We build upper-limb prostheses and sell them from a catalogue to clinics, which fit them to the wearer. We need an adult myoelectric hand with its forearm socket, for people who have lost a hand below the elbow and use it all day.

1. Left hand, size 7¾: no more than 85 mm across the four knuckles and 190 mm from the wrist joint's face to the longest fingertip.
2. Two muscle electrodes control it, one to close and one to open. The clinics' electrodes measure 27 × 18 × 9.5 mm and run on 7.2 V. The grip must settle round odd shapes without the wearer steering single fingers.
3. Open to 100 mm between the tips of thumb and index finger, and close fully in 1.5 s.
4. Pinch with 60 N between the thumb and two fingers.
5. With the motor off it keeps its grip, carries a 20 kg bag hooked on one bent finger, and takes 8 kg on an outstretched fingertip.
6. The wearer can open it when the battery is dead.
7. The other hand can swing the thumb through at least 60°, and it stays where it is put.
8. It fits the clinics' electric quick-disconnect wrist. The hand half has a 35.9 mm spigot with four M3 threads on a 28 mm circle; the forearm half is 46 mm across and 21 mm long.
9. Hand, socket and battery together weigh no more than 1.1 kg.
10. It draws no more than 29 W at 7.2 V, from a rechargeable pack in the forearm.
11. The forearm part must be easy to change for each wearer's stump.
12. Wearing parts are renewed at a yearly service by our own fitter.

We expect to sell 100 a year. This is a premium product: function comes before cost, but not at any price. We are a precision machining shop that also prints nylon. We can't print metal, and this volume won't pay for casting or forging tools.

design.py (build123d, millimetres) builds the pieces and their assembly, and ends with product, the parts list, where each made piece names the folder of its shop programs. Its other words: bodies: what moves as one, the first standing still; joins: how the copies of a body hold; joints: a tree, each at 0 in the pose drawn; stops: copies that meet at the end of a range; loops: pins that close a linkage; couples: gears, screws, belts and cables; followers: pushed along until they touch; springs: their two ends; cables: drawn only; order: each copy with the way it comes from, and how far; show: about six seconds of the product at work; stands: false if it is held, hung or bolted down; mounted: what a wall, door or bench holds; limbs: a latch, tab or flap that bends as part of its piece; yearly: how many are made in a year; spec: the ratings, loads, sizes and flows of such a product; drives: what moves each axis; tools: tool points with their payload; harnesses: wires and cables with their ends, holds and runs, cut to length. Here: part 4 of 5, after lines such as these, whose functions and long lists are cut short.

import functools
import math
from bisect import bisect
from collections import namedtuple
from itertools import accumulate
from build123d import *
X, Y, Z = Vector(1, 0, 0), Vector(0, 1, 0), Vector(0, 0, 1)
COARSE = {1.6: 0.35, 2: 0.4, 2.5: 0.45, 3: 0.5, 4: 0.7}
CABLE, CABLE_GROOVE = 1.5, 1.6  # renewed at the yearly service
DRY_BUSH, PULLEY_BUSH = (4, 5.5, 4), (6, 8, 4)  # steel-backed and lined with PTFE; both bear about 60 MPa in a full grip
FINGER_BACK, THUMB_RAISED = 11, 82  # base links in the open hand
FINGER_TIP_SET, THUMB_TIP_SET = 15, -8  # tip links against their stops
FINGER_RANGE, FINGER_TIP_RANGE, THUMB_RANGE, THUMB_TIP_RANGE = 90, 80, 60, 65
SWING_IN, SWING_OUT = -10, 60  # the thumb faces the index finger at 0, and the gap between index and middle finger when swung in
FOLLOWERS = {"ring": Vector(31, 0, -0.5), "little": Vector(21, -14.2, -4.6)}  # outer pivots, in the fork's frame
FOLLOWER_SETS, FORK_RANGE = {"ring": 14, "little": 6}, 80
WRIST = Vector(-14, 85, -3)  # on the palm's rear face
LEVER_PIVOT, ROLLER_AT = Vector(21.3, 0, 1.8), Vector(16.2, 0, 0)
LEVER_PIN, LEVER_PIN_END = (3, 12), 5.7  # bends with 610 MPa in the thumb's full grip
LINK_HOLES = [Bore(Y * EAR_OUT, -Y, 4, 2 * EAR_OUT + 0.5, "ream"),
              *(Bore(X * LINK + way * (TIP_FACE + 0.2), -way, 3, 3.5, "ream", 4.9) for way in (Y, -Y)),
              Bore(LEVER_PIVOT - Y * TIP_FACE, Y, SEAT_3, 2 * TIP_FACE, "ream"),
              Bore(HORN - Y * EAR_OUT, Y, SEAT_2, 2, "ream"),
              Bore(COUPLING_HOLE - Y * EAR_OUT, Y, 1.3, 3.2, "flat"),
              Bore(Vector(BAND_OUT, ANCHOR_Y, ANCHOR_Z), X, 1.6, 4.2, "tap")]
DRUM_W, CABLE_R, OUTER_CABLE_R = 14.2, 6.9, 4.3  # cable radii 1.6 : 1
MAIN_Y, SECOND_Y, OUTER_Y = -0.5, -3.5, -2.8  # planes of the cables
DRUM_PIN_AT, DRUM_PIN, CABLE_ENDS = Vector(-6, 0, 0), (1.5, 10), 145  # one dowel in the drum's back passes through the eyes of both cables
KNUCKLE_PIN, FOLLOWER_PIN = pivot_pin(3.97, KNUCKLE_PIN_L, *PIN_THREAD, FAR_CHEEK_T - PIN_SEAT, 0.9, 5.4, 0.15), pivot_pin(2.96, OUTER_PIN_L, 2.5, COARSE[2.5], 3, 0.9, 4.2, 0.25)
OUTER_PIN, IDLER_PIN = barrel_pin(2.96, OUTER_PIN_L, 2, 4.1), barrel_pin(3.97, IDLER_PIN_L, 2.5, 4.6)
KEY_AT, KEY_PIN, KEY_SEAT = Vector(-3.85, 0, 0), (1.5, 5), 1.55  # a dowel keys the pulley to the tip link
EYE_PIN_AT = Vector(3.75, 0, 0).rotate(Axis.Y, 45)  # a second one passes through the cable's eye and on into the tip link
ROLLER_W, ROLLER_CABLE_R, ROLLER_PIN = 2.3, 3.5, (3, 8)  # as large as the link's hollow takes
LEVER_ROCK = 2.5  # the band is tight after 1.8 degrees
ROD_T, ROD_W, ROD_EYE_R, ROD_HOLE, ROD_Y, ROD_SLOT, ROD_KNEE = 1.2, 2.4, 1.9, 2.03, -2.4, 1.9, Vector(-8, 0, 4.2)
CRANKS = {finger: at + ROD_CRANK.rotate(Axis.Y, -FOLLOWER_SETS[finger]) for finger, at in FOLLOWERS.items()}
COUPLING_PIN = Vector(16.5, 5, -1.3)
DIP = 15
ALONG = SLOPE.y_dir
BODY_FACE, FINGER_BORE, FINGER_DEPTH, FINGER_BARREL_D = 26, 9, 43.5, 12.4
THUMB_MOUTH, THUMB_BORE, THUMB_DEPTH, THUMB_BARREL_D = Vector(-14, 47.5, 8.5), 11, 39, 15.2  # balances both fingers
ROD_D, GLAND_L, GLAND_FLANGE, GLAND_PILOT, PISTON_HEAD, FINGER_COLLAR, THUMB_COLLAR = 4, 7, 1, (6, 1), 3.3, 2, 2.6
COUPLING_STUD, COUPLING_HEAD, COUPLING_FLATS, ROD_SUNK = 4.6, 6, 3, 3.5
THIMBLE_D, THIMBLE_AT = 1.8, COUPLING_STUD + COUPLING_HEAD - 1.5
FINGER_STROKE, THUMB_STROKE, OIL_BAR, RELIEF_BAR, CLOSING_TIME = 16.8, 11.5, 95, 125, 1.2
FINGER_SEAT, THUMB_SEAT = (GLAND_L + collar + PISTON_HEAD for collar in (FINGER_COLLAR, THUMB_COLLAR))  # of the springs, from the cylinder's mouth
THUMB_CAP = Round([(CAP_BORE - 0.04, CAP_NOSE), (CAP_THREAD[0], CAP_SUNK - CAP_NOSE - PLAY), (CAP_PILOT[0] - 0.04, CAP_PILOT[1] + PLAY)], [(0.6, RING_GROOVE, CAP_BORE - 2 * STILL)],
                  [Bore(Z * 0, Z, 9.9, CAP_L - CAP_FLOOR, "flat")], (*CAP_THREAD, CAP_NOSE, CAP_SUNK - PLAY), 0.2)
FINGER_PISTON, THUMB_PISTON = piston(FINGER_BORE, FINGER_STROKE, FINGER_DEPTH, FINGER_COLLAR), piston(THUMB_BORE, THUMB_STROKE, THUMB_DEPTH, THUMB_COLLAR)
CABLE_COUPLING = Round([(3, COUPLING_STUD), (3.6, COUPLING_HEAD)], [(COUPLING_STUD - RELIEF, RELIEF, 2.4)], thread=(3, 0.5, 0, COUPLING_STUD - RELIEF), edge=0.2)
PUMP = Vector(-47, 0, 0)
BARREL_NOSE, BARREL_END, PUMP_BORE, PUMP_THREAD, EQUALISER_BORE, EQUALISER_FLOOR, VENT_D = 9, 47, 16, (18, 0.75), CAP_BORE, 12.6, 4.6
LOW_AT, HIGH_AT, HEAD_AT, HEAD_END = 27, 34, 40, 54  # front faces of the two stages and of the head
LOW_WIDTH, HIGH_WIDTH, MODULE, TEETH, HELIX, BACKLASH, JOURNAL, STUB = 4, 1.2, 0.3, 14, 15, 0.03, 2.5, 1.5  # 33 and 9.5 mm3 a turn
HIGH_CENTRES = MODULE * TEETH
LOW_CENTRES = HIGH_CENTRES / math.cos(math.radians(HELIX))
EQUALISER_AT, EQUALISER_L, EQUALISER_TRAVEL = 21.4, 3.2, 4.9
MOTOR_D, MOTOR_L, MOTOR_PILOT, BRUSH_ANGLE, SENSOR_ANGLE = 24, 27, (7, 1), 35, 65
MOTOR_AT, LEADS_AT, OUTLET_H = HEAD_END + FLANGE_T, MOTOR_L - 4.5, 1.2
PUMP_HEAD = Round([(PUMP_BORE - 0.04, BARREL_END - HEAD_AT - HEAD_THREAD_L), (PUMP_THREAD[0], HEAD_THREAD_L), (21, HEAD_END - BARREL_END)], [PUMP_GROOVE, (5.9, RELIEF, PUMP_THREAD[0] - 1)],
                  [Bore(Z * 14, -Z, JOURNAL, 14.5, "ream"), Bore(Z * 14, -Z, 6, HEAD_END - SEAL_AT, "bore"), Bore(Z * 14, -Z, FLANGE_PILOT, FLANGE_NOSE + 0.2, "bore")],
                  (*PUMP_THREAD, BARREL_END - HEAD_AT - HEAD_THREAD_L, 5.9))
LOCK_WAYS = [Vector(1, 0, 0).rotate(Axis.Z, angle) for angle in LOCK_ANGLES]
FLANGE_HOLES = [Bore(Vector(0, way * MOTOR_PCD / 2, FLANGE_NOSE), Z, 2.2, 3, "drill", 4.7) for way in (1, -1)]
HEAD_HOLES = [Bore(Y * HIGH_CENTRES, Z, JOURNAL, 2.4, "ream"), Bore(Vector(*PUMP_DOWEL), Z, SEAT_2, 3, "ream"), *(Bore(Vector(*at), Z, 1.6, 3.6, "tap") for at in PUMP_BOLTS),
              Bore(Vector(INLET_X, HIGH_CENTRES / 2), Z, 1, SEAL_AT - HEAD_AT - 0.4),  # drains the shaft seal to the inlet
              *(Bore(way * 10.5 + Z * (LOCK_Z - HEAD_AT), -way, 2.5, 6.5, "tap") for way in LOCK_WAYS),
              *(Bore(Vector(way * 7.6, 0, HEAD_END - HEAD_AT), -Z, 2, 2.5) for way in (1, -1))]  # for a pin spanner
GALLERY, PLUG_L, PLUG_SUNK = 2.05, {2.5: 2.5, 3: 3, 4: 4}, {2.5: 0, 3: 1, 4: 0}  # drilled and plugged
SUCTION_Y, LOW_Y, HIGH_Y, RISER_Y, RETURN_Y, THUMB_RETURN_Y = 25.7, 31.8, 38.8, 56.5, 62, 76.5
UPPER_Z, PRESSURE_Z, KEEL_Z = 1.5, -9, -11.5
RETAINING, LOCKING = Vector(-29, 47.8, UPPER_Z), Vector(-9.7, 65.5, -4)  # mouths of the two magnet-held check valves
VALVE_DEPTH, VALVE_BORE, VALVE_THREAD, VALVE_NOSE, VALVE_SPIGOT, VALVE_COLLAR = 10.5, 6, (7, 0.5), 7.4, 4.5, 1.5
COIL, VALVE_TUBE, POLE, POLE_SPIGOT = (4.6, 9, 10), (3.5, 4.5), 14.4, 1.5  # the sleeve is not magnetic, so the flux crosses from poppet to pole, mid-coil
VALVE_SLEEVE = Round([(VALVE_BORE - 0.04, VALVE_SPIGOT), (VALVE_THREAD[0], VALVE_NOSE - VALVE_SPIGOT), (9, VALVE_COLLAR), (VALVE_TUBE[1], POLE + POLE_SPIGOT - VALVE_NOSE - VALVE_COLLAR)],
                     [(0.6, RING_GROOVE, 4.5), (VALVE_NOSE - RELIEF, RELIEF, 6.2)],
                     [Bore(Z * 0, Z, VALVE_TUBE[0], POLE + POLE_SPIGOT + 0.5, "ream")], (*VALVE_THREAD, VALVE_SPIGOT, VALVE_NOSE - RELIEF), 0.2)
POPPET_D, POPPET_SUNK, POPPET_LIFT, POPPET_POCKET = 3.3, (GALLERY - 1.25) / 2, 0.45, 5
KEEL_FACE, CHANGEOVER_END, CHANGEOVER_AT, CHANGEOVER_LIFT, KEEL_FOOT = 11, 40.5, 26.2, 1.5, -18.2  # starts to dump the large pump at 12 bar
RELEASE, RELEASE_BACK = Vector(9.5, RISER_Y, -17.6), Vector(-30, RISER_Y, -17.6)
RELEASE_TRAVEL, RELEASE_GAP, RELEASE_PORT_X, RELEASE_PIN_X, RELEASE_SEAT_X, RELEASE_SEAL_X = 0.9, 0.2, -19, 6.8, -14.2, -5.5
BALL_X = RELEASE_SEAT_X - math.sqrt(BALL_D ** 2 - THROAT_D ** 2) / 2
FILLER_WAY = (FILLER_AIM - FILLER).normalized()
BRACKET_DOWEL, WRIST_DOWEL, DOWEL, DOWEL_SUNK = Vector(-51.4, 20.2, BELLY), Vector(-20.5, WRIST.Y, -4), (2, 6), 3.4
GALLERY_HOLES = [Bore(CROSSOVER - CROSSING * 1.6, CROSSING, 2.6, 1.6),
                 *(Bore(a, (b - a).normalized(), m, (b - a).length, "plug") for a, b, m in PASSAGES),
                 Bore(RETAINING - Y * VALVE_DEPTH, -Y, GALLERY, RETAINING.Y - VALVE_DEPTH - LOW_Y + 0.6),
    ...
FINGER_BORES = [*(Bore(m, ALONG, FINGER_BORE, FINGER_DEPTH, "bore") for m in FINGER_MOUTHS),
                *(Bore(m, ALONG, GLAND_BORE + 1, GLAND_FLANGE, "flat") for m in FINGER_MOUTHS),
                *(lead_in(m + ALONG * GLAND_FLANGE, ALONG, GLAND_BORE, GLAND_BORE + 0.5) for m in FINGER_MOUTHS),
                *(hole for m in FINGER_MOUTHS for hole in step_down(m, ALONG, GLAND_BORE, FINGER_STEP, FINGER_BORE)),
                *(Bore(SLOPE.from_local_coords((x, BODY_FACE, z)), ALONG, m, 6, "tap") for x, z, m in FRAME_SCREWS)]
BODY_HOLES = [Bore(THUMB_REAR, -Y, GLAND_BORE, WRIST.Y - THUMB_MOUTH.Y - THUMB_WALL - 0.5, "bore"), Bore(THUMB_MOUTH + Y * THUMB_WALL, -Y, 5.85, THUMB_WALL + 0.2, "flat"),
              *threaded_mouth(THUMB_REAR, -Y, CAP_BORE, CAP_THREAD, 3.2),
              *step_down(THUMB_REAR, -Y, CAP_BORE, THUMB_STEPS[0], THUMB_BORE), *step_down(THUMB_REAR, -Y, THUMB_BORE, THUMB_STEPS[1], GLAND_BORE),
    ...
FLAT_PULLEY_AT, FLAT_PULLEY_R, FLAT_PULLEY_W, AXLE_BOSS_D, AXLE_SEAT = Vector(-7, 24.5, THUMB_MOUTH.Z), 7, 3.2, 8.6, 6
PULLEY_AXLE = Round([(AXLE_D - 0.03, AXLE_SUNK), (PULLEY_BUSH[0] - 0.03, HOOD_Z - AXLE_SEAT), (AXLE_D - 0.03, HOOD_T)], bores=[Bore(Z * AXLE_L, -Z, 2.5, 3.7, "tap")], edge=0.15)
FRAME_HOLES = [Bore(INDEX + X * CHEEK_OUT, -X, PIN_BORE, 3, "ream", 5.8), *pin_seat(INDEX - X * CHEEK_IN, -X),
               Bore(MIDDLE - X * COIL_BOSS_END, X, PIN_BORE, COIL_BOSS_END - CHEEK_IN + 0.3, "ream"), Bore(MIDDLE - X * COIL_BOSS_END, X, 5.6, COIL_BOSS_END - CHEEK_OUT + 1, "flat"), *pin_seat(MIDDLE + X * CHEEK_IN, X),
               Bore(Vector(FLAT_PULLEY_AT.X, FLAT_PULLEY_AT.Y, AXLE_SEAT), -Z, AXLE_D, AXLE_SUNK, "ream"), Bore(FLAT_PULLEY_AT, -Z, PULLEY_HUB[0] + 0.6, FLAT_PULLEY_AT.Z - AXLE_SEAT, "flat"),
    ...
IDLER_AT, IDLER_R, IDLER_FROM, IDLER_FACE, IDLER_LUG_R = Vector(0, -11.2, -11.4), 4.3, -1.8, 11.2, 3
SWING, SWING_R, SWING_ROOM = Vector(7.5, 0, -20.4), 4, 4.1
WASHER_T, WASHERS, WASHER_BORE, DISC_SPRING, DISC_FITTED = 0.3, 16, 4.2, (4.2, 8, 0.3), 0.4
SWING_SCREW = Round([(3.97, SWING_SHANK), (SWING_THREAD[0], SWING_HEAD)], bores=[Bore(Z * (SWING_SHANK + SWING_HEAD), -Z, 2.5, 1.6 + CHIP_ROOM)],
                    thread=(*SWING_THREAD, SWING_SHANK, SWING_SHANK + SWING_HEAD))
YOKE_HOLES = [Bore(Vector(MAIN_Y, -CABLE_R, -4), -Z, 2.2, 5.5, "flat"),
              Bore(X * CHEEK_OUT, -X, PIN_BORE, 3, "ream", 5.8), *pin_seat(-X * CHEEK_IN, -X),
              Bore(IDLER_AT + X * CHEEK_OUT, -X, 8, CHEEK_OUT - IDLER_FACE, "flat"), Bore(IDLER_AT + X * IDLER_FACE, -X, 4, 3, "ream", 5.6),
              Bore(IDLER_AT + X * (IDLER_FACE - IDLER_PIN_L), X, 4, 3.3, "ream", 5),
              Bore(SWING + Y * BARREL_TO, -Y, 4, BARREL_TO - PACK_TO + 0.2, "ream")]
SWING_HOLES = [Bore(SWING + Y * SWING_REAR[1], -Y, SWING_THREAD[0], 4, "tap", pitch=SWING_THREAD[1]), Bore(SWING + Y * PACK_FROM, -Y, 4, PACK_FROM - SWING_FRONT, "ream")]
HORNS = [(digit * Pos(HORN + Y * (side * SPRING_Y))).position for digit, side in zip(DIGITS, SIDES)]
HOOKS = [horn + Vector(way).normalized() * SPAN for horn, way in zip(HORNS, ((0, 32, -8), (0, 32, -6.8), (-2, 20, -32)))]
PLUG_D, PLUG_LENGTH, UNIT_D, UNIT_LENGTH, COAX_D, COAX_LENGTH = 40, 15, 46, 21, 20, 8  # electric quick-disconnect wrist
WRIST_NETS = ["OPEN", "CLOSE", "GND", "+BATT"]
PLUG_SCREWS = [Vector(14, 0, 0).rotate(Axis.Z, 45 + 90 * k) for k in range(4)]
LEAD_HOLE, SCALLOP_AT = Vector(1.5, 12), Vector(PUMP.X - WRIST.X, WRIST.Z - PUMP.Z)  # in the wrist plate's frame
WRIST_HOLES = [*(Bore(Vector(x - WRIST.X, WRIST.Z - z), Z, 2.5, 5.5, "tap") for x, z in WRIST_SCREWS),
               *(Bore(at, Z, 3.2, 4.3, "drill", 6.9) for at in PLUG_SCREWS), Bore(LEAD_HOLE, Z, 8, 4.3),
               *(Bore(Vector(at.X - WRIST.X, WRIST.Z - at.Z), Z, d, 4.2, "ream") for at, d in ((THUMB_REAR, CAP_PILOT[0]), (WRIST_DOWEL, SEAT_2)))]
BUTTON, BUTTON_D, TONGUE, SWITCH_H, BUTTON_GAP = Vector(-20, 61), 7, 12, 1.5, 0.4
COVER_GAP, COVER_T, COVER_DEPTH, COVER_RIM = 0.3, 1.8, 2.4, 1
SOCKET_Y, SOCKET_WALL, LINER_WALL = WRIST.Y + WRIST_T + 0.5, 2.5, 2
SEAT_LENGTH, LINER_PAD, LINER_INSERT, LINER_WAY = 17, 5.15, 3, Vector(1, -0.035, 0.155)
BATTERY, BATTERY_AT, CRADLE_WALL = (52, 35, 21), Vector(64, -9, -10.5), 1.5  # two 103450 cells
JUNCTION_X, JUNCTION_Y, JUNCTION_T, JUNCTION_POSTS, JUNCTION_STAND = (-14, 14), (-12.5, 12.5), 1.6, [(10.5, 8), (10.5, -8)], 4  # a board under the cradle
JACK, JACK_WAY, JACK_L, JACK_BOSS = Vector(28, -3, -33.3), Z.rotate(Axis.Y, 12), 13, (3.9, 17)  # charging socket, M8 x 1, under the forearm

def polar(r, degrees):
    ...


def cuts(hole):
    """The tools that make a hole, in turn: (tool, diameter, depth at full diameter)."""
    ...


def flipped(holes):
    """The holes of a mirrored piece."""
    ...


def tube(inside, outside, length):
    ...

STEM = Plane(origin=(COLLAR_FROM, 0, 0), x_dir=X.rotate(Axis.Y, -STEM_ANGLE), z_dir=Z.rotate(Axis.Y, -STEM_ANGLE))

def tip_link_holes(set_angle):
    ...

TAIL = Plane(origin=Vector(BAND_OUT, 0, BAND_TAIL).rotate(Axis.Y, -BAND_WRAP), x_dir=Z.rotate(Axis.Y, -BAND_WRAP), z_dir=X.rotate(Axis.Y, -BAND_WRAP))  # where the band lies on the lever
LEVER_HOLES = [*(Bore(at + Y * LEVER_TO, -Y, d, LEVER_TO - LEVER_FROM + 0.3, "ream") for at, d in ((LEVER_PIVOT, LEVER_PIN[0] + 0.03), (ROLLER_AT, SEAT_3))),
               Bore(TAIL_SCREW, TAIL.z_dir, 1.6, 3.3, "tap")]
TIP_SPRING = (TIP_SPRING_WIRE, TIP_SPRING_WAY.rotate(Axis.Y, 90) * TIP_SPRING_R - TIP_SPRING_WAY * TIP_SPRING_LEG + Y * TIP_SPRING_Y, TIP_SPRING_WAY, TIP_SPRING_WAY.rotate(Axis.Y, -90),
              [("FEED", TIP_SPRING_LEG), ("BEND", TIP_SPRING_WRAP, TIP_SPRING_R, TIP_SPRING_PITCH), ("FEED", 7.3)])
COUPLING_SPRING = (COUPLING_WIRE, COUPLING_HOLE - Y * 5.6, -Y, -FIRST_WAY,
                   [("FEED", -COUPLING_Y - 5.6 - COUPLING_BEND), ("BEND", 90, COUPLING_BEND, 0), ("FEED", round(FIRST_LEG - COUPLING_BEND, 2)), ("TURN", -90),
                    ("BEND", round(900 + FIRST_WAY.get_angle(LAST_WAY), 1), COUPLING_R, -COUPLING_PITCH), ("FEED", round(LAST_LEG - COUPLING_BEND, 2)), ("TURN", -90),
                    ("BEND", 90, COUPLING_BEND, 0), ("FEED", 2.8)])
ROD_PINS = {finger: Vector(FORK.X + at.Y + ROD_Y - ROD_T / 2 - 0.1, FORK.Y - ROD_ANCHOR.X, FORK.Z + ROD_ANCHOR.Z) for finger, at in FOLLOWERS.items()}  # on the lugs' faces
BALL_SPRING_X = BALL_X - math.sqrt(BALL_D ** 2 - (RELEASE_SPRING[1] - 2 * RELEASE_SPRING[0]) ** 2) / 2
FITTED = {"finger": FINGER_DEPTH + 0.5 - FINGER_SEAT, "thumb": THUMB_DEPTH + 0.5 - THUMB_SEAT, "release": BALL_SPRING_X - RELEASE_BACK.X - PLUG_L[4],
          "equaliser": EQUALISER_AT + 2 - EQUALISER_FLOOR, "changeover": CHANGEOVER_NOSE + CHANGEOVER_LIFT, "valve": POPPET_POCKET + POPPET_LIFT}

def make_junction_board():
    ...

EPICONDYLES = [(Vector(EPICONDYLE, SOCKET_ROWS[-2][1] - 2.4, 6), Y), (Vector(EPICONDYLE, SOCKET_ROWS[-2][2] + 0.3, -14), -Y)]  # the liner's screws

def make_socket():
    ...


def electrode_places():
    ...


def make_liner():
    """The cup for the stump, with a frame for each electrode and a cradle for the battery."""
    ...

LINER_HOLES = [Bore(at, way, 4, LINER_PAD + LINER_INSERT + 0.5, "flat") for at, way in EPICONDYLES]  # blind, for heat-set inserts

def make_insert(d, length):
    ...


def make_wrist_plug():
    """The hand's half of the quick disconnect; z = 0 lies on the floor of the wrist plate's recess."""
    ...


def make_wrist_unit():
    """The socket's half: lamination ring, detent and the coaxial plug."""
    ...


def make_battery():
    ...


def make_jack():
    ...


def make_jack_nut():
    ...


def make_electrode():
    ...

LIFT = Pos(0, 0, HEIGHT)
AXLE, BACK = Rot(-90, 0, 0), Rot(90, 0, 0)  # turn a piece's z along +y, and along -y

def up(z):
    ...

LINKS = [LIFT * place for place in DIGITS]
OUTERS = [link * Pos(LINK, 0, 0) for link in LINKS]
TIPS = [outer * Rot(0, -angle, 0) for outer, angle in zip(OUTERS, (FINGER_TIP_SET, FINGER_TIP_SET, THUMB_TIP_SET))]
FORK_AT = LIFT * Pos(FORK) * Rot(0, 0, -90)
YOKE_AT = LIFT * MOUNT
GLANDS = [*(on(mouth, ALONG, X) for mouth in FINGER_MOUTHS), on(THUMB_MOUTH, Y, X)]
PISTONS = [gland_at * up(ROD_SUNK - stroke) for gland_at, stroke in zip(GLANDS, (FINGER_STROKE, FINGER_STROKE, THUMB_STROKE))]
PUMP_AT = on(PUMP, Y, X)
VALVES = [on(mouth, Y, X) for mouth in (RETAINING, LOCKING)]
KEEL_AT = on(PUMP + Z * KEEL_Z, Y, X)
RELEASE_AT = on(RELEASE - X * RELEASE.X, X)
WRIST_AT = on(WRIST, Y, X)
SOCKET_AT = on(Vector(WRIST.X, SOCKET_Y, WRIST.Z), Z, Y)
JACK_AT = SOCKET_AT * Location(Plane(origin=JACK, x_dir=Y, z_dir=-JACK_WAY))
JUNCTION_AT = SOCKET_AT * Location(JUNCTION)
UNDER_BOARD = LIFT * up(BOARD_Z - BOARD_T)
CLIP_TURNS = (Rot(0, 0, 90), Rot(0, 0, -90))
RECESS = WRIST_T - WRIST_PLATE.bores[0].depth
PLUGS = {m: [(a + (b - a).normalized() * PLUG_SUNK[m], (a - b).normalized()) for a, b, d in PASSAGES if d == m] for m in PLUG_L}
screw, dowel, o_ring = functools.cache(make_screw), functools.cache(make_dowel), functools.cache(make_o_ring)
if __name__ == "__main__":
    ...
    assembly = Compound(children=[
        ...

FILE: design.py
        WRIST_AT * Pos(LEAD_HOLE) * tube(6.6, 8, RECESS),  # Lead bush-1
        WRIST_AT * up(RECESS) * make_wrist_plug(),  # Wrist plug-1
        WRIST_AT * up(SOCKET_Y - WRIST.Y) * make_wrist_unit(),  # Wrist unit-1
        SOCKET_AT * make_socket(),  # Socket-1
        JACK_AT * make_jack(),  # Charging jack-1
        JACK_AT * up(-JACK_BOSS[0] - 4) * make_jack_nut(),  # Jack nut-1
        SOCKET_AT * make_liner(),  # Liner-1
        *[SOCKET_AT * Location(Plane(origin=at + way * 0.04, z_dir=-way)) * screw("ISO10642", 3, 8) for at, way in EPICONDYLES],  # Countersunk M3x8
        *[SOCKET_AT * Location(Plane(origin=h.at + h.along * LINER_PAD, z_dir=-h.along)) * make_insert(3, LINER_INSERT) for h in LINER_HOLES],  # Liner insert
        SOCKET_AT * Pos(BATTERY_AT) * make_battery(),  # Battery-1
        JUNCTION_AT * make_junction_board(),  # Junction board-1
        *[JUNCTION_AT * Pos(*at) * make_insert(2, 3) for at in JUNCTION_POSTS],  # Junction insert
        *[JUNCTION_AT * Pos(*at, JUNCTION_T) * screw("ISO4762", 2, 5) for at in JUNCTION_POSTS],  # Screw M2x5
        *[SOCKET_AT * at * Rot(0, 0, turn) * make_electrode() for at, turn in zip(electrode_places(), (0, 180))],  # Electrode
    ])

# ================================================================ the product
TITANIUM, ALUMINIUM, STAINLESS, BRONZE = "titanium grade 2", "aluminium 7075-T6", "stainless steel 303", "phosphor bronze"
HARD, MAGNETIC, WIRE, GEAR_STEEL = "stainless steel 420", "stainless steel 430", "stainless spring steel 301", "alloy steel 42CrMo4"
MATT, GREY, BRIGHT, DARK = "#a39c8c titanium", "#a39c8c aluminium", "stainless steel", "#3f4345 plastic"
MADE = {  # name: material, finish
    "Palm body": (ALUMINIUM, "#8f897b aluminium"), "Pulley hood": (ALUMINIUM, GREY), "Knuckle frame": (TITANIUM, MATT), "Follower bracket": (TITANIUM, MATT),
    "Thumb bracket": (ALUMINIUM, GREY), "Thumb yoke": (ALUMINIUM, GREY),
    "Finger base link": ("titanium grade 5", MATT), "Thumb base link": ("titanium grade 5", MATT),
    "Finger tip link": (TITANIUM, MATT), "Thumb tip link": (TITANIUM, MATT),
    "Finger pad": ("silicone", "#4d5254 rubber"), "Thumb pad": ("silicone", "#4d5254 rubber"), "Follower fork": ("PA12", DARK), "Follower tip": ("PA12", DARK),
    "Drum": (ALUMINIUM, "aluminium"), "Outer pulley": ("nickel silver", "nickel"), "Thumb outer pulley": ("nickel silver", "nickel"), "Roller": (BRONZE, "bronze"), "Spring arbor": ("acetal (POM)", "white plastic"),
    "Finger lever": (GEAR_STEEL, "nickel"), "Thumb lever": (GEAR_STEEL, "nickel"), "Finger band": (WIRE, BRIGHT), "Thumb band": (WIRE, BRIGHT),
    "Knuckle pin": ("case-hardening steel 16MnCr5", "nickel"), "Outer pin": (HARD, BRIGHT), "Idler pin": (HARD, BRIGHT), "Horn post": (STAINLESS, BRIGHT), "Anchor post": (STAINLESS, BRIGHT),
    "Ring rod": (WIRE, BRIGHT), "Little rod": (WIRE, BRIGHT), "Coupling spring": (WIRE, BRIGHT), "Finger tip spring": (WIRE, BRIGHT), "Thumb tip spring": (WIRE, BRIGHT),
    "Flat pulley": ("nickel silver", "nickel"), "Idler pulley": ("nickel silver", "nickel"), "Pulley axle": (HARD, BRIGHT), "Friction washer": (BRONZE, "bronze"),
    "Filler cap": (STAINLESS, BRIGHT), "Finger gland": (BRONZE, "bronze"), "Thumb gland": (BRONZE, "bronze"), "Thumb cap": ("aluminium 6061-T6", "aluminium"), "Finger piston": (STAINLESS, BRIGHT), "Thumb piston": (STAINLESS, BRIGHT),
    "Cable coupling": ("stainless steel 304", BRIGHT), "Equaliser": ("acetal (POM)", "white plastic"), "Low stage": (BRONZE, "bronze"), "High stage": (BRONZE, "bronze"), "Pump head": ("brass C360", "brass"),
    "Helical driver": (GEAR_STEEL, "steel"), "Helical idler": (GEAR_STEEL, "steel"), "Spur driver": (GEAR_STEEL, "steel"), "Spur idler": (GEAR_STEEL, "steel"),
    "Motor flange": ("aluminium 6061-T6", "#121110 anodised aluminium"), "Valve sleeve": ("stainless steel 304", BRIGHT), "Poppet": (MAGNETIC, BRIGHT), "Changeover spool": (STAINLESS, BRIGHT),
    "Release spool": (STAINLESS, BRIGHT), "Knuckle spring": (WIRE, BRIGHT), "Finger piston spring": ("spring steel", "steel"), "Thumb piston spring": ("spring steel", "steel"),
    "Equaliser spring": (WIRE, BRIGHT), "Changeover spring": ("spring steel", "steel"), "Valve spring": (WIRE, BRIGHT),
    "Wrist plate": ("aluminium 6061-T6", "#c2b283 anodised aluminium"), "Board": ("FR4", "green"), "Back cover": ("PA12", DARK), "Socket": ("PA12", "#2f55b0 gloss paint"), "Liner": ("PA12", "white plastic"),
    "Follower pin": (STAINLESS, BRIGHT), "Valve pole": (MAGNETIC, BRIGHT), "Release bush": (BRONZE, "bronze"), "Release spring": ("spring steel", "steel"),
    "Friction shim": (WIRE, BRIGHT), "Swing screw": (HARD, BRIGHT), "Junction board": ("FR4", "green")}
STANDARD = {"Screw M3x8": "ISO4762 M3x8", "Screw M2.5x8": "ISO4762 M2.5x8", "Plug M2.5": "ISO4026 M2.5x2.5", "Plug M3": "ISO4026 M3x3", "Plug M4": "ISO4026 M4x4",
            "Setting screw": "ISO4026 M3x3", "Fill screw": "ISO10642 M2.5x6", "Pump bolt": "ISO4762 M1.6x16", "Pump dowel": "ISO2338 2x14", "Motor screw": "ISO10642 M2x5",
            "Rod seal": "ORING 4x1", "Finger seal": "ORING 7x1", "Gland seal": "ORING 8x1", "Thumb seal": "ORING 9x1", "Cap seal": "ORING 10.5x1", "Equaliser seal": "ORING 10.5x1", "Pump seal": "ORING 14x1",
            "Valve seal": "ORING 4.5x1", "Release seal": "ORING 2x1", "Coil clip": "DIN6799 3.2", "Release pin": "ISO2338 2x4", "Band screw": "ISO4762 M1.6x3",
            "Release ball": "BALL 2.5", "Relief screw": "ISO4026 M4x4", "Motor lock screw": "ISO4026 M2.5x5", "Outer screw": "ISO10642 M2x4", "Idler screw": "ISO10642 M2.5x4",
            "Fork pin": "ISO2338 3x4", "Rod pin": "ISO2338 2x18", "Crank pin": "ISO2338 2x6",
            "Screw M2x5": "ISO4762 M2x5", "Pulley screw": "ISO7380 M2.5x3", "Cover screw": "ISO10642 M2x8", "Countersunk M3x8": "ISO10642 M3x8",
            "Fork insert": "INSERT M2.5x3", "Liner insert": "INSERT M3x3", "Junction insert": "INSERT M2x3", "Charging jack": "JACK 5.5x2.1", "Jack nut": "ISO4035 M8x1"}
MOTOR, QUICK_WRIST = "coreless DC motor 24 x 27, 7.2 V 6 W, 1.85 ohm, 9.5 mNm/A, 7100 rpm without load, with leads, thermistor and Hall sensors", "electric quick-disconnect wrist with detent and 4-pole coaxial slip plug"


def thread(d, pitch, start, end, male=False):
    return {"male": male, "d": d, "pitch": pitch, "from": start, "to": end}


def tapped(holes):
    return [thread(h.d, h.pitch or COARSE[h.d], h.at, h.at + h.along * cuts(h)[-1][2]) for h in holes if h.kind in ("tap", "plug")]


def threaded(piece, holes=()):
    outside = [thread(*piece.thread[:2], Z * piece.thread[2], Z * piece.thread[3], True)] if piece.thread else []
    return outside + tapped([*piece.bores, *holes])


pieces = {name: {"folder": name.lower().replace(" ", "_"), "material": material, "finish": finish} for name, (material, finish) in MADE.items()}
pieces |= {name: {"bought": standard, "finish": "black rubber" if "ORING" in standard else "brass" if "INSERT" in standard else BRIGHT} for name, standard in STANDARD.items()}
pieces |= {
    "Motor": {"bought": MOTOR, "material": "steel", "finish": "nickel", "grams": 60, "threads": [thread(2, 0.4, Y * h.at.Y, Y * h.at.Y + Z * 3.5) for h in FLANGE_HOLES]},
    "Motor shaft": {"bought": MOTOR, "material": "steel", "finish": "steel", "grams": 1.2},
    "Wrist plug": {"bought": QUICK_WRIST, "material": "stainless steel", "finish": BRIGHT, "grams": 55, "threads": [thread(3, 0.5, at, at + Z * 6) for at in PLUG_SCREWS]},
    "Wrist unit": {"bought": QUICK_WRIST, "material": "stainless steel", "finish": BRIGHT, "grams": 75},
    "Needle bush": {"bought": "drawn cup needle roller bearing HK0408 4 x 8 x 8", "material": "steel", "finish": "steel", "grams": 1.6},
    **{name: {"bought": f"hardened dowel pin ISO 8734 {d:g} x {length}", "material": "hardened steel", "finish": BRIGHT, "grams": round(0.0062 * d * d * length, 2)}
       for name, (d, length) in {"Lever pin": LEVER_PIN, "Roller pin": ROLLER_PIN, "Key pin": KEY_PIN, "Eye pin": KEY_PIN, "Drum pin": DRUM_PIN, "Dowel": DOWEL}.items()},
    **{name: {"bought": "wrapped plain bush ISO 3547 {:g} x {:g} x {:g}, steel-backed PTFE".format(*size), "material": "bronze", "finish": "steel", "grams": grams}
       for name, size, grams in (("Dry bush", DRY_BUSH, 0.3), ("Pulley bush", PULLEY_BUSH, 0.6))},
    "Disc spring": {"bought": "disc spring DIN 2093 8 x 4.2 x 0.3, 0.55 high when free", "material": "stainless spring steel 301", "finish": BRIGHT, "grams": 0.1},
    "Shaft seal": {"bought": "rotary shaft seal 2.5 x 6 x 2.5 NBR", "material": "rubber NBR", "finish": "black rubber", "grams": 0.1},
    "Lead bush": {"bought": "rubber cable bush 6.6 x 8 x 4", "material": "rubber NBR", "finish": "black rubber", "grams": 0.1},
    "Valve coil": {"bought": "solenoid coil 7.2 V 1.5 W in a steel can with end washers, with leads", "material": "steel", "finish": "nickel", "grams": 3},
    "Battery": {"bought": "lithium polymer battery pack 2S 7.2 V 2000 mAh 5 A with protection board, fuse and thermistor", "material": "plastic", "finish": "grey plastic", "grams": 80},
    "Electrode": {"bought": "myoelectric electrode with amplifier 27 x 18 x 9.5, 7.2 V", "material": "plastic", "finish": "grey plastic", "grams": 5}}

for name, threads in {"Palm body": tapped([*FINGER_BORES, *BODY_HOLES, *GALLERY_HOLES]), "Knuckle frame": tapped(FRAME_HOLES),
                      "Finger base link": tapped(LINK_HOLES), "Thumb base link": tapped(flipped(LINK_HOLES)), "Finger lever": tapped(LEVER_HOLES), "Thumb lever": tapped(flipped(LEVER_HOLES)),
                      "Thumb yoke": tapped(YOKE_HOLES), "Thumb bracket": tapped(SWING_HOLES),
                      "Wrist plate": tapped(WRIST_HOLES), "Knuckle pin": threaded(KNUCKLE_PIN), "Outer pin": threaded(OUTER_PIN), "Follower pin": threaded(FOLLOWER_PIN), "Pulley axle": threaded(PULLEY_AXLE),
                      "Idler pin": threaded(IDLER_PIN), "Finger piston": threaded(FINGER_PISTON), "Thumb piston": threaded(THUMB_PISTON), "Cable coupling": threaded(CABLE_COUPLING),
                      "Pump head": threaded(PUMP_HEAD, HEAD_HOLES), "Valve sleeve": threaded(VALVE_SLEEVE), "Thumb cap": threaded(THUMB_CAP), "Swing screw": threaded(SWING_SCREW)}.items():
    pieces[name]["threads"] = threads
for name in ("Finger band", "Thumb band", "Disc spring", "Finger tip spring", "Thumb tip spring", "Knuckle spring", "Coil clip"):
    pieces[name]["flexible"] = True
for name in ("Pump bolt", "Band screw", "Screw M3x8"):  # class 12.9; the two in the thumb bracket's foot are tightened to 1.8 N m
    pieces[name]["finish"] = "blackened steel"


def copies(name, *numbers):
    return [f"{name}-{k}" for k in numbers]


def spot(place, *at):
    """A point of a piece's frame, in the product's."""
    return (place * Pos(*at)).position


def palm(*at):
    return spot(LIFT, *at)


def toward(place, way):
    return spot(place, way) - place.position


def put(names, way=None, travel=30, **more):
    return {"put": [names] if isinstance(names, str) else names, **({"from": way, "travel": travel} if way is not None else {}), **more}


def group(name, steps, way, travel=40, **more):
    return [{"group": name, "steps": steps}, put("@" + name, way, travel, **more)]


def joint(name, kind, base, moves, at, axis, limits=None, **more):
    return {"name": name, "type": kind, "on": base, "moves": moves, "at": at, "axis": axis, **({"range": limits} if limits else {}), **more}


def cord(d, *runs):
    """A grey UHMWPE cord through runs of (body, [(point, direction), ...])."""
    return {"d": d, "finish": "#b4ae9f braided UHMWPE (Dyneema) cord", "through": [[body, at, way] for body, points in runs for at, way in points]}


def wrap(place, radius, start, end):
    """Points round the z axis of a place."""
    count = max(round(abs(end - start) / 45), 1)
    angles = [start + (end - start) * k / count for k in range(count + 1)]
    return [(spot(place, *polar(radius, a)), toward(place, Vector(*polar(1, a + math.copysign(90, end - start))))) for a in angles]


def eye(place, pin_at):
    """A cable's end on its pin, in the plane of a sheave."""
    return spot(place, pin_at.X, pin_at.Z), toward(place, Vector(pin_at.Z, -pin_at.X).normalized())


# ---------------------------------------------------------------- socket, wrist and hydraulics
PAIRS = range(1, WASHERS // 2 + 1)
bodies = {"socket": ["Socket-1", "Liner-1", "Battery-1", "Wrist unit-1", "Charging jack-1", "Jack nut-1", "Junction board-1", *copies("Junction insert", 1, 2), *copies("Screw M2x5", 2, 3),
                     *copies("Electrode", 1, 2), *copies("Countersunk M3x8", 5, 6), *copies("Liner insert", 1, 2)], "palm": [],
          "yoke": ["Thumb yoke-1", "Idler pin-1", "Idler screw-1", "Knuckle pin-3", *copies("Friction washer", *PAIRS)],
          "idler": ["Idler pulley-1", *copies("Dry bush", 1, 2)], "flat pulley": ["Flat pulley-1", "Pulley bush-1"],
          "rotor": ["Motor shaft-1"], "spur driver": ["Spur driver-1"], "helical driver": ["Helical driver-1"], "spur idler": ["Spur idler-1"], "helical idler": ["Helical idler-1"],
          "equaliser": ["Equaliser-1", "Equaliser seal-1"], "changeover": ["Changeover spool-1"], "retaining valve": ["Poppet-1"], "locking valve": ["Poppet-2"],
          "release": ["Release spool-1"], "relief valve": ["Release ball-1"], "fork": ["Follower fork-1", *copies("Follower pin", 1, 2), *copies("Fork insert", 1, 2)]}
joints = [joint("wrist", "hinge", "socket", "palm", palm(WRIST), Y, holds_by=["Wrist plug-1", "Wrist unit-1"]),
          joint("thumb swing", "hinge", "palm", "yoke", spot(YOKE_AT, SWING), toward(YOKE_AT, Y), [SWING_IN, SWING_OUT],  # swung out, it draws some cable and so bends the thumb a little
                holds_by=["Friction washer-1", "Friction shim-1"]),
          joint("idler", "hinge", "yoke", "idler", spot(YOKE_AT, IDLER_AT), toward(YOKE_AT, X)),
          joint("flat pulley", "hinge", "palm", "flat pulley", palm(FLAT_PULLEY_AT), Z),
          joint("pump", "hinge", "palm", "rotor", spot(PUMP_AT, 0, 0, MOTOR_AT), Y),
          joint("spur driver", "hinge", "palm", "spur driver", spot(PUMP_AT, 0, 0, HEAD_AT), Y),
          joint("helical driver", "hinge", "palm", "helical driver", spot(PUMP_AT, 0, 0, HIGH_AT), Y),
          joint("spur idler", "hinge", "palm", "spur idler", spot(PUMP_AT, 0, HIGH_CENTRES, HEAD_AT), Y),
          joint("helical idler", "hinge", "palm", "helical idler", spot(PUMP_AT, 0, LOW_CENTRES, HIGH_AT), Y),
          joint("equaliser", "slide", "palm", "equaliser", spot(PUMP_AT, 0, 0, EQUALISER_AT), -Y, [0, EQUALISER_TRAVEL], holds_by="load"),
          joint("changeover", "slide", "palm", "changeover", spot(KEEL_AT, 0, 0, CHANGEOVER_AT), -Y, [0, CHANGEOVER_LIFT], holds_by="load"),
          *(joint(name, "slide", "palm", name, at.position, Y, [0, POPPET_LIFT], holds_by="load") for name, at in zip(("retaining valve", "locking valve"), VALVES)),
          joint("release", "slide", "palm", "release", palm(RELEASE), -X, [0, RELEASE_TRAVEL], holds_by=["Release spool-1", "Release seal-1"]),
          joint("relief valve", "slide", "palm", "relief valve", spot(RELEASE_AT, 0, 0, BALL_X), -X, [0, RELEASE_TRAVEL - RELEASE_GAP], holds_by="load")]
followers = [{"joint": "relief valve", "between": ["Release ball-1", "Release spool-1"], "toward": -1}]
stops = [*({"joint": "thumb swing", "at": at, "between": ["Thumb yoke-1", "Thumb bracket-1"]} for at in (SWING_IN, SWING_OUT)),
         {"joint": "follower knuckle", "at": 0, "between": ["Follower fork-1", "Follower bracket-1"]},
         *({"joint": "release", "at": at, "between": ["Release spool-1", "Release pin-1"]} for at in (0, RELEASE_TRAVEL)),
         {"joint": "changeover", "at": CHANGEOVER_LIFT, "between": ["Changeover spool-1", "Setting screw-1"]},
         *({"joint": name, "at": POPPET_LIFT, "between": [f"Poppet-{k}", f"Valve pole-{k}"]} for k, name in enumerate(("retaining valve", "locking valve"), 1))]
couples = [{"follows": "spur driver", "drive": "pump", "ratio": 1, "between": ["Spur driver-1", "Motor shaft-1"]},
           {"follows": "helical driver", "drive": "spur driver", "ratio": 1, "between": ["Helical driver-1", "Spur driver-1"]},
           *({"follows": f"{kind.lower()} idler", "drive": f"{kind.lower()} driver", "ratio": -1, "between": [f"{kind} idler-1", f"{kind} driver-1"]} for kind in ("Spur", "Helical"))]
# With the friction of journals and seal, closing takes 0.011 N m at 4900 rpm for 0.8 s, and the 95 bar at its end 0.027 N m at 1900 rpm.
drives = [{"joint": "pump", "by": ["Motor-1", "Motor shaft-1"], "rated": 0.011, "peak": 0.035, "speed": 29400}]
joins = [["Wrist unit-1", "Socket-1", "glue"], ["Lead bush-1", "Wrist plate-1", "glue"],
         *([name, "Liner-1", "glue"] for name in ("Battery-1", *copies("Electrode", 1, 2))),  # a bead of silicone that peels off for service
         ["Pump dowel-1", "Pump head-1", "glue"], ["Release pin-1", "Palm body-1", "glue"], ["Rod pin-1", "Follower bracket-1", "glue"],
         ["Shaft seal-1", "Pump head-1", "press"], ["Release bush-1", "Palm body-1", "press"], ["Pulley axle-1", "Knuckle frame-1", "glue"],
         *([name, "Palm body-1", "glue"] for name in copies("Dowel", 1, 2, 3, 4)), *([f"Valve pole-{k}", f"Valve sleeve-{k}", "weld"] for k in (1, 2)),
         *([name, "Idler pulley-1", "press"] for name in copies("Dry bush", 1, 2)), ["Pulley bush-1", "Flat pulley-1", "press"],
         *([name, "Palm body-1", "press"] for name in copies("Anchor post", 1, 2, 3)),
         *([f"Plug M{m}-{k}", "Palm body-1", "glue"] for m, plugs in PLUGS.items() for k in range(1, len(plugs) + 1)),  # screwed in with hydraulic thread sealant
         *([name, "Palm body-1", "glue"] for name in ("Setting screw-1", "Relief screw-1", "Fill screw-1")),  # likewise, and can be undone
         *([f"Follower pin-{k}", f"Fork insert-{k}", "glue"] for k in (1, 2)), ["Idler screw-1", "Idler pin-1", "glue"], ["Swing screw-1", "Thumb bracket-1", "glue"],
         ["Pump head-1", "Palm body-1", "glue"], ["Thumb cap-1", "Palm body-1", "glue"],  # these six are screwed in with a thread locker that can be undone
         *([f"{name} insert-{k}", host, "press"] for name, host in (("Fork", "Follower fork-1"), ("Liner", "Liner-1"), ("Junction", "Liner-1")) for k in (1, 2)),  # knurled and melted in
         *([name, "Follower bracket-1", "press"] for name in copies("Fork pin", 1, 2))]
springs = [{"copy": "Equaliser spring-1", "from": ["palm", spot(PUMP_AT, 0, 0, EQUALISER_FLOOR)], "to": ["equaliser", spot(PUMP_AT, 0, 0, EQUALISER_FLOOR + FITTED["equaliser"])]},
           {"copy": "Changeover spring-1", "from": ["palm", spot(KEEL_AT, 0, 0, KEEL_FACE + PLUG_L[3])], "to": ["changeover", spot(KEEL_AT, 0, 0, CHANGEOVER_AT)]},
           {"copy": "Release spring-1", "from": ["palm", spot(RELEASE_AT, 0, 0, BALL_SPRING_X - FITTED["release"])], "to": ["relief valve", spot(RELEASE_AT, 0, 0, BALL_SPRING_X)]},
           *({"copy": f"Valve spring-{k}", "from": ["palm", spot(at, 0, 0, POLE - VALVE_NOSE)],
              "to": [name, spot(at, 0, 0, POLE - VALVE_NOSE - FITTED["valve"])]} for k, name, at in zip((1, 2), ("retaining valve", "locking valve"), VALVES))]
order = [put("Palm body-1"), *(put(f"Plug M{m}-{k}", way, 6) for m, plugs in PLUGS.items() for k, (at, way) in enumerate(plugs, 1)),
         *(put(f"Anchor post-{k}", way, 12) for k, way in zip((1, 2, 3), (X, -X, X))),
         put("Equaliser spring-1", Y, 40), *group("equaliser", [put("Equaliser-1"), put("Equaliser seal-1", Y, 6)], Y),
         *group("pump", [put("Pump head-1"), put("Shaft seal-1", Y, 12), put("Pump dowel-1", -Y, 6), put("Pump seal-3", -Y, 16), put("Spur driver-1", -Y, 14), put("Spur idler-1", -Y, 8),
                         put("High stage-1", -Y, 14), put("Pump seal-2", -Y, 10), put("Helical driver-1", -Y, 6),
                         put("Helical idler-1", -Y, 8, lead=-math.pi * LOW_CENTRES / math.tan(math.radians(HELIX)), at=spot(PUMP_AT, 0, LOW_CENTRES, HIGH_AT)),
                         put("Low stage-1", -Y, 10), put("Pump seal-1", -Y, 6), put(copies("Pump bolt", 1, 2), -Y, 18)], Y, 65),
         put("Changeover spool-1", -Y, 32), put("Changeover spring-1", -Y, 18), put("Setting screw-1", -Y, 6),
         put("Release ball-1", -X, 18), put("Release spring-1", -X, 16), put("Relief screw-1", -X, 6),
         put("Release seal-1", X, 18), put("Release bush-1", X, 18), put("Release spool-1", X, 26), put("Release pin-1", -Z, 5), put("Dowel-4", Y, 8)]
for k in (1, 2):
    order += [*group(f"valve {k}", [put(f"Valve sleeve-{k}"), put(f"Valve pole-{k}", Y, 4), put(f"Valve seal-{k}", -Y, 5), put(f"Valve spring-{k}", -Y, 16), put(f"Poppet-{k}", -Y, 12)], Y, 32),
              put(f"Valve coil-{k}", Y, 14), put(f"Coil clip-{k}", toward(VALVES[k - 1] * CLIP_TURNS[k - 1], -X), 5)]
order += group("motor", [put(["Motor-1", "Motor shaft-1"]), put("Motor flange-1", -Y, 12), put(copies("Motor screw", 1, 2), -Y, 8)], Y, 12)
order += [put(f"Motor lock screw-{k}", toward(PUMP_AT, way), 7) for k, way in enumerate(LOCK_WAYS, 1)]
cables, tools, flows, cylinder_steps, digit_steps = [], [], [], {}, {}

# ---------------------------------------------------------------- the three driven digits
# An empty fist ends 1 mm before the index piston's stop, with the pad on the filler cap.
for k, digit in enumerate(("index", "middle", "thumb"), 1):
    link, outer, tip, is_thumb = LINKS[k - 1], OUTERS[k - 1], TIPS[k - 1], digit == "thumb"
    side, carrier, cheeks, bore = (-1, "yoke", "Thumb yoke-1", THUMB_BORE) if is_thumb else (1, "palm", "Knuckle frame-1", FINGER_BORE)
    knuckle_range, outer_range, stroke, seat = (THUMB_RANGE, THUMB_TIP_RANGE, THUMB_STROKE, THUMB_SEAT) if is_thumb else (FINGER_RANGE, FINGER_TIP_RANGE, FINGER_STROKE, FINGER_SEAT)
    own = {name: f"Thumb {name}-1" if is_thumb else f"Finger {name}-{k}" for name in ("base link", "tip link", "pad", "band", "lever", "tip spring", "gland", "piston", "piston spring")}
    piston_seal, pulley = ("Thumb seal-1", "Thumb outer pulley-1") if is_thumb else (f"Finger seal-{k}", f"Outer pulley-{k}")
    flexing, outward, forward = toward(link, -Y), toward(link, Y * side), toward(link, X)
    bodies |= {f"{digit} link": [own["base link"], own["band"], own["tip spring"], *(f"{name}-{k}" for name in ("Band screw", "Lever pin", "Horn post", "Outer pin", "Outer screw"))],
               f"{digit} tip": [own["tip link"], own["pad"], pulley, f"Key pin-{k}", f"Spring arbor-{k}", f"Eye pin-{k}"], f"{digit} drum": [f"Drum-{k}", f"Needle bush-{k}", f"Drum pin-{k}"],
               f"{digit} lever": [own["lever"], f"Roller pin-{k}", f"Band screw-{k + 3}"], f"{digit} roller": [f"Roller-{k}"],
               f"{digit} piston": [own["piston"], piston_seal, f"Cable coupling-{k}"]}
    joints += [joint(f"{digit} knuckle", "hinge", carrier, f"{digit} link", link.position, flexing, [0, knuckle_range]),
               joint(f"{digit} outer", "hinge", f"{digit} link", f"{digit} tip", outer.position, flexing, [0, outer_range]),
               joint(f"{digit} drum", "hinge", carrier, f"{digit} drum", link.position, flexing),
               joint(f"{digit} lever", "hinge", f"{digit} link", f"{digit} lever", spot(link, LEVER_PIVOT), -flexing, [0, LEVER_ROCK], holds_by="load"),
               joint(f"{digit} roller", "hinge", f"{digit} lever", f"{digit} roller", spot(link, ROLLER_AT), flexing),
               joint(f"{digit} piston", "slide", "palm", f"{digit} piston", GLANDS[k - 1].position, toward(GLANDS[k - 1], Z), [0, stroke])]
    stops += [{"joint": f"{digit} knuckle", "at": 0, "between": [own["base link"], cheeks]},
              {"joint": f"{digit} outer", "at": 0, "between": [own["tip link"], own["base link"]]},
              {"joint": f"{digit} piston", "at": 0, "between": [own["piston"], own["gland"]]},
              {"joint": f"{digit} piston", "at": stroke, "between": [own["piston"], "Thumb cap-1" if is_thumb else "Palm body-1"]}]
    curl = outer_range / knuckle_range
    share = 1 / (1 + curl * OUTER_CABLE_R / CABLE_R)
    couples += [{"follows": f"{digit} drum", "drive": f"{digit} piston", "ratio": 1 / math.radians(CABLE_R), "cable": True},
                {"follows": f"{digit} knuckle", "drive": f"{digit} drum", "ratio": share, "cable": True},
                {"follows": f"{digit} outer", "drive": f"{digit} drum", "ratio": share * curl, "cable": True}]
    pull = round(OIL_BAR / 10 * math.pi / 4 * (bore ** 2 - ROD_D ** 2))
    drives.append({"joint": f"{digit} piston", "by": ["Palm body-1", own["piston"]], "rated": pull, "peak": round(pull * RELIEF_BAR / OIL_BAR), "speed": stroke / CLOSING_TIME, "brake": True})
    flows.append({"of": "oil", "bar": OIL_BAR, "in": palm(PUMP.X + 10, HIGH_Y, UPPER_Z), "out": spot(GLANDS[k - 1], 0, bore / 2 - 0.9, GLAND_L + 1.5),
                  "open": {"locking valve": POPPET_LIFT}, "shut": {"locking valve": 0}, "bore": 0.6})
    joins += [[f"Needle bush-{k}", f"Drum-{k}", "press"], [f"Lever pin-{k}", own["base link"], "press"], [f"Roller pin-{k}", own["lever"], "press"],
              [f"Horn post-{k}", own["base link"], "press"], [pulley, own["tip link"], "press"], [f"Key pin-{k}", own["tip link"], "glue"],
              [own["pad"], own["tip link"], "snap"], [f"Drum pin-{k}", f"Drum-{k}", "glue"], [f"Eye pin-{k}", own["tip link"], "glue"],  # a retaining compound that can be undone
              [f"Knuckle pin-{k}", cheeks, "glue"], [f"Outer screw-{k}", f"Outer pin-{k}", "glue"], [f"Cable coupling-{k}", own["piston"], "glue"],
              [f"Band screw-{k}", own["base link"], "glue"], [f"Band screw-{k + 3}", own["lever"], "glue"]]  # these five are screwed in with thread locker
    leg, hole = TIP_SPRING[1], tip_link_holes(THUMB_TIP_SET if is_thumb else FINGER_TIP_SET)[1]
    far_leg = hole.at + hole.along * 4
    springs += [{"copy": f"Knuckle spring-{k}", "from": [f"{digit} link", palm(HORNS[k - 1])], "to": ["palm", palm(HOOKS[k - 1])]},
                {"copy": own["tip spring"], "from": [f"{digit} link", spot(outer, leg.X, side * leg.Y, leg.Z)], "to": [f"{digit} tip", spot(tip, far_leg.X, side * far_leg.Y, far_leg.Z)]},
                {"copy": own["piston spring"], "from": [f"{digit} piston", spot(GLANDS[k - 1], 0, 0, seat)],
                 "to": ["palm", spot(GLANDS[k - 1], 0, 0, seat + FITTED["thumb" if is_thumb else "finger"])]}]
    tools.append({"on": own["pad"], "at": spot(tip, STEM.from_local_coords((32, 0, 0))), "payload_kg": 6 if is_thumb else 3})  # the 60 N tripod grip
    rod_end = [(spot(PISTONS[k - 1], 0, 0, COUPLING_STUD - THIMBLE_AT), toward(PISTONS[k - 1], -Z))]
    main, second = (link * Pos(0, side * y, 0) * BACK for y in (MAIN_Y, SECOND_Y))
    last = tip * Pos(0, side * OUTER_Y, 0) * BACK
    guides = [("palm", wrap(LIFT * Pos(FLAT_PULLEY_AT), FLAT_PULLEY_R, 180, 352)),
              ("yoke", wrap(YOKE_AT * Pos(IDLER_AT + X * MAIN_Y) * Location(Plane.YZ), IDLER_R, -90, 0))] if is_thumb else []
    cables += [cord(CABLE, (f"{digit} piston", rod_end), *guides, (carrier, wrap(main, CABLE_R, THUMB_RAISED if is_thumb else 90 + DIP + FINGER_BACK, 0)),
                    (f"{digit} drum", [*wrap(main, CABLE_R, 50 - CABLE_ENDS, -CABLE_ENDS), eye(main, DRUM_PIN_AT)])),
               cord(CABLE, (f"{digit} drum", [eye(second, DRUM_PIN_AT), *wrap(second, CABLE_R, CABLE_ENDS, 90)]), (f"{digit} link", wrap(second, CABLE_R, 90, 50)[1:]),
                    (f"{digit} lever", wrap(link * Pos(ROLLER_AT + Y * (side * OUTER_Y)) * BACK, ROLLER_CABLE_R, 230, 300)),
                    (f"{digit} link", wrap(outer * Pos(0, side * OUTER_Y, 0) * BACK, OUTER_CABLE_R, 120, 100)[:1]),
                    (f"{digit} tip", [*wrap(last, OUTER_CABLE_R, 15, -10), eye(last, EYE_PIN_AT)]))]
    inward = toward(GLANDS[k - 1], Z)
    cylinder_steps[digit] = [put(own["piston"]), put(piston_seal, inward, 8),
                             *group(f"{digit} gland", [put(own["gland"]), put(f"Rod seal-{k}", inward, 6), put(f"Gland seal-{k}", inward, 8)], -inward, 28), put(f"Cable coupling-{k}", -inward, 6)]
    digit_steps[digit] = [
        put(own["base link"]), put(f"Horn post-{k}", -outward, 8),
        *group(f"{digit} brake", [put(own["lever"]), put(f"Roller pin-{k}", -outward, 10), put(f"Roller-{k}", -outward, 6), put(own["band"], outward, 10),
                                  put(f"Band screw-{k + 3}", toward(link, -TAIL.z_dir), 4),
                                  *group(f"{digit} drum", [put(f"Drum-{k}"), put(f"Needle bush-{k}", outward, 14), put(f"Drum pin-{k}", -outward, 12)], -outward, 16)], -forward, 35),  # the drum slides into the band from the side
        put(f"Lever pin-{k}", -outward, 16), put(f"Band screw-{k}", path=[-forward * 3.2, toward(link, -Z) * 8]),
        *group(f"{digit} tip", [put(own["tip link"]), put(own["tip spring"], toward(tip, -hole.along), 8), put(pulley, -outward, 10), put(f"Key pin-{k}", -outward, 8),
                                put(f"Eye pin-{k}", -outward, 8), put(f"Spring arbor-{k}", outward, 5)], forward, 22),
        put(f"Outer pin-{k}", -outward, 16), put(f"Outer screw-{k}", outward, 6), put(own["pad"], toward(tip, STEM.x_dir), 30)]

# ---------------------------------------------------------------- ring and little finger: the middle finger's spring lifts the fork, and two rods curl the tips
ACROSS, RODS = toward(FORK_AT, -Y), ["Ring rod-1", "Little rod-1"]
bodies["middle link"].append("Coupling spring-1")
springs.append({"copy": "Coupling spring-1", "from": ["middle link", spot(LINKS[1], COUPLING_SPRING[1])], "to": ["fork", spot(FORK_AT, COUPLING_PIN)]})
joints.append(joint("follower knuckle", "hinge", "palm", "fork", FORK_AT.position, ACROSS, [0, FORK_RANGE]))
loops = [{"between": ["fork", "middle link"], "type": "slot", "at": spot(FORK_AT, COUPLING_PIN), "axis": ACROSS, "along": toward(FORK_AT, X)}]
for k, (finger, at) in enumerate(FOLLOWERS.items(), 1):
    bodies |= {f"{finger} tip": [f"Follower tip-{k}", f"Crank pin-{k}"], f"{finger} rod": [RODS[k - 1]]}
    joints += [joint(f"{finger} outer", "hinge", "fork", f"{finger} tip", spot(FORK_AT, at), ACROSS),
               joint(f"{finger} rod", "hinge", "palm", f"{finger} rod", palm(ROD_PINS[finger]), ACROSS)]
    loops.append({"between": [f"{finger} rod", f"{finger} tip"], "at": spot(FORK_AT, CRANKS[finger] + Y * ROD_Y), "axis": ACROSS})
    stops.append({"joint": f"{finger} outer", "at": 0, "between": [f"Follower tip-{k}", "Follower fork-1"]})
    joins.append([f"Crank pin-{k}", f"Follower tip-{k}", "glue"])

OUT, REARWARD = toward(YOKE_AT, X), toward(YOKE_AT, Y)
liner_steps = [put("Liner-1"), put("Liner insert-1", X, 8), put("Liner insert-2", -X, 8), put("Battery-1", -Y, 30),
               put(copies("Junction insert", 1, 2), -Z, 6), put("Junction board-1", -Z, 10), put(copies("Screw M2x5", 2, 3), -Z, 8),
               *(put(f"Electrode-{k}", toward(SOCKET_AT * at, way), 14) for k, at, way in zip((1, 2), electrode_places(), (-Y, Y)))]
order += [put(copies("Finger piston spring", 1, 2), -ALONG, 45), *(step for digit in ("index", "middle") for step in group(f"{digit} cylinder", cylinder_steps[digit], -ALONG, 18)),
          put("Knuckle frame-1", -ALONG, 25), put(copies("Screw M3x8", 1, 2), -ALONG, 40), put("Screw M2.5x8-1", path=[-ALONG * 9, Z * 20]),
          put("Pulley axle-1", Z, 8), *group("flat pulley", [put("Flat pulley-1"), put("Pulley bush-1", Z, 5)], Z, 6), put("Pulley hood-1", Z, 20), put(["Screw M2x5-1", "Pulley screw-1"], Z, 12),
          *group("thumb cylinder", cylinder_steps["thumb"], Y, 60), put("Thumb piston spring-1", Y, 28), *group("cap", [put("Thumb cap-1"), put("Cap seal-1", -Y, 4)], Y, 12),
          *group("wrist", [put(["Wrist plug-1", "Wrist unit-1"]), put("Wrist plate-1", -Y, 12), put("Lead bush-1", -Y, 6),  # the unit is bonded into the socket first and the hand plugs in last
                           put(copies("Countersunk M3x8", 1, 2, 3, 4), -Y, 10)], Y, 20),
          put(copies("Screw M2.5x8", 2, 3, 4, 5), -Y, 10),
          *group("index", digit_steps["index"], -Y, 25), put("Knuckle pin-1", X, 26), *group("middle", digit_steps["middle"], -Y, 25), put("Knuckle pin-2", -X, 28),
          put("Coupling spring-1", -X, 8),
          *group("followers", [put("Follower fork-1"), put("Fork insert-1", path=[X * 5, Z * 14]), put("Fork insert-2", path=[-X * 5, Z * 14]),
                               put(RODS, Vector(0, -1, 0.3), 40), put(copies("Follower tip", 1, 2), Vector(0, -1, 2), 18, aside=dict.fromkeys(RODS, Vector(0, 10, -1))),
                               put("Crank pin-1", X, 12), put("Crank pin-2", -X, 12), put("Follower pin-1", X, 16), put("Follower pin-2", -X, 16),
                               put("Follower bracket-1", Y, 14), put("Fork pin-1", X, 8), put("Fork pin-2", -X, 8), put("Rod pin-1", -X, 24)], -X, 30),

          put("Dowel-3", -Z, 8), put(copies("Screw M2.5x8", 6, 7), -Z, 10),
          put("Thumb bracket-1", X, 20), put(copies("Dowel", 1, 2), -Z, 8), put(copies("Screw M3x8", 3, 4), -Z, 10),
          *group("yoke", [put("Thumb yoke-1"), *group("idler", [put("Idler pulley-1"), put("Dry bush-1", -OUT, 5), put("Dry bush-2", OUT, 5)], -REARWARD, 14),
                          put("Idler pin-1", -OUT, 20), put("Idler screw-1", OUT, 6),
                          *(put(f"Friction {kind}-{k}", -REARWARD, 10) for k in PAIRS for kind in ("washer", "shim")),
                          *(put(f"Disc spring-{k}", REARWARD, 8) for k in (1, 2))], toward(YOKE_AT, Z), 30), put("Swing screw-1", REARWARD, 24),
          put("Filler cap-1", -FILLER_WAY, 8), put("Fill screw-1", -FILLER_WAY, 8),
          *group("thumb", digit_steps["thumb"], toward(LINKS[2], X), 25), put("Knuckle pin-3", OUT, 26),
          put(copies("Knuckle spring", 1, 2), -Z, 12), put("Knuckle spring-3", X, 12),
          put("Board-1", -Z, 20), put("Back cover-1", -Z, 10), put(copies("Cover screw", 1, 2, 3), -Z, 10),
          *group("forearm", [put("Socket-1"), put("Charging jack-1", toward(JACK_AT, Z), 15), put("Jack nut-1", toward(JACK_AT, -Z), 11),
                             *group("liner", liner_steps, toward(SOCKET_AT, LINER_WAY), 200),
                             put("Countersunk M3x8-5", X, 10), put("Countersunk M3x8-6", -X, 10)], Y, 32)]


def placed(steps):
    return [name for step in steps for name in (placed(step["steps"]) if "group" in step else step["put"]) if name[0] != "@"]


bodies["palm"] = [name for name in placed(order) if not any(name in body for body in bodies.values())]
FLOOR = BUTTON - Z * (COVER_DEPTH + COVER_T / 2)
limbs = [{"name": "button", "of": "Back cover-1", "box": [FLOOR - Vector(TONGUE, BUTTON_D / 2 + 0.3, 2), FLOOR + Vector(BUTTON_D / 2 + 0.3, BUTTON_D / 2 + 0.3, 2)],
          "at": spot(UNDER_BOARD, FLOOR - X * TONGUE), "axis": -Y, "range": [0, 3]}]  # the gap and the switch's travel
CLOSED = {"index piston": 8.1, "middle piston": 8.7, "thumb piston": 5.4, "pump": 1440}
OPEN = dict.fromkeys(CLOSED, 0)

# ---------------------------------------------------------------- wiring
# 7.2 V, 4 A at most: battery > junction board > coaxial slip plug in the wrist > J1 > 4 A fuse. 3.3 V, 20 mA: regulator on the board.
# Charging, 8.4 V, 1 A: jack > the charge port of the battery's protection board.
# Motor, 1.3 A while closing, ramped as it starts, stopped at the 3 A that give 95 bar: bridge of four MOSFETs with filtered shunt, J2, red and black lead.
# Its thermistor and two Hall sensors: J4, the clear flat cable.
# Two valve coils, 0.2 A each, behind a 0.5 A polyfuse: a MOSFET and a diode each, J3, yellow pairs.
# Two electrodes, behind a 0.1 A polyfuse on the junction board: through the wrist to J1 and two analogue inputs.
# Only two leads run from the liner to the socket. Both lie in a loop, so that they are plugged and unplugged with the liner right out.
# The button puts the bridge and the coils to sleep; the release spool opens the hand without power.
def lead(copy, at, out, row=X, pitch=0.8):
    return {"on": copy, "by": "lead", "at": at, "out": out.normalized(), "row": row, "pitch": pitch}


def led(place, *points):
    return [spot(place, *p) for p in points]


UNIT_AT = WRIST_AT * up(SOCKET_Y - WRIST.Y + UNIT_LENGTH + COAX_LENGTH)
BRUSH, SENSOR = (X.rotate(Axis.Y, -angle) for angle in (BRUSH_ANGLE, SENSOR_ANGLE))
BRUSH_CAP = PUMP + Y * (MOTOR_AT + LEADS_AT)
COIL_END = VALVE_COLLAR + COIL[2]
PADS = [SOCKET_AT * at for at in electrode_places()]
WRIST_WIRES = [[net, f"board.{pin}", f"wrist.{pin}", *wire] for pin, (net, wire) in enumerate(zip(
    WRIST_NETS, (("AWG26 silicone grey", 0.01), ("AWG26 silicone white", 0.01), ("AWG22 silicone black", 3), ("AWG22 silicone brown", 3))), 1)]
harnesses = [
    {"name": "Motor", "after": "Board-1",
     "ends": {"board": {"board": "Board-1", "ref": "J2"},
              "plus": lead("Motor-1", palm(BRUSH_CAP + BRUSH * MOTOR_D / 2), BRUSH - Y), "minus": lead("Motor-1", palm(BRUSH_CAP - BRUSH * MOTOR_D / 2), -BRUSH - Y)},
     "runs": [{"via": ["board", 91, *led(LIFT, (-65, 55, -16), (-61.5, 52, -3), (-60.6, 51, 6), (-58.7, 51, 12), (-54, 51, 16.4), (-47, 52, 17.8), (-40, 54, 15.9), (-33.7, 58, 12.6),
                                     (-31, 64, 10.8), (-32, 72, 9.8)), "plus"], "dressed": True},
              ["board", 33, *led(LIFT, (-66, 63, -19), (-62, 72, -13)), "minus"]],
     "wires": [["MOTOR_A", "board.1", "plus.1", "AWG22 silicone red", 3], ["MOTOR_B", "board.2", "minus.1", "AWG22 silicone black", 3]]},
    {"name": "Motor sensors", "after": "Board-1",
     "ends": {"board": {"board": "Board-1", "ref": "J4"},
              "motor": lead("Motor-1", palm(BRUSH_CAP + SENSOR * (MOTOR_D / 2 + OUTLET_H)), Vector(-0.2, -0.8, 0.6), Vector(1, 0, 0.3), 0.5)},
     "runs": [{"via": ["board", 85, *led(LIFT, (-66, 46, -18), (-69, 44, -4), (-63, 47, 10.5), (-56, 53, 17.5), (-44.4, 62, 19)), "motor"], "dressed": True}],
     "cables": [{"kind": "FFC 6-way 0.5 pitch", "from": "board", "to": "motor", "amps": 0.02}]},
    {"name": "Valves", "after": "Board-1",
     "ends": {"board": {"board": "Board-1", "ref": "J3"}, "retaining": lead("Valve coil-1", palm(RETAINING + Vector(0, COIL_END, COIL[1] / 2 - 0.3)), Y),
              "locking": lead("Valve coil-2", palm(LOCKING + Vector(COIL[1] / 2, COIL_END - 2, 0)), X + Z, Y)},
     "runs": [{"via": ["board", 35, *led(LIFT, (-30, 72, -4), (-29, 67, 4.5)), "retaining"], "cover": "twisted"},
              {"via": ["board", 86, *led(LIFT, (-27.5, 74.5, -5), (-28, 75, 8), (-29, 77.5, 18.5), (-22, 80, 22), (-13, 80, 21), (-5, 78, 15), (-2, 76, 4)), "locking"], "cover": "twisted"}],
     "wires": [[net, f"board.{pin}", end, "AWG30 yellow", 0.2]
               for pin, (net, end) in enumerate((("COILS", "retaining.1"), ("RETAIN", "retaining.2"), ("LOCK", "locking.2"), ("COILS", "locking.1")), 1)]},
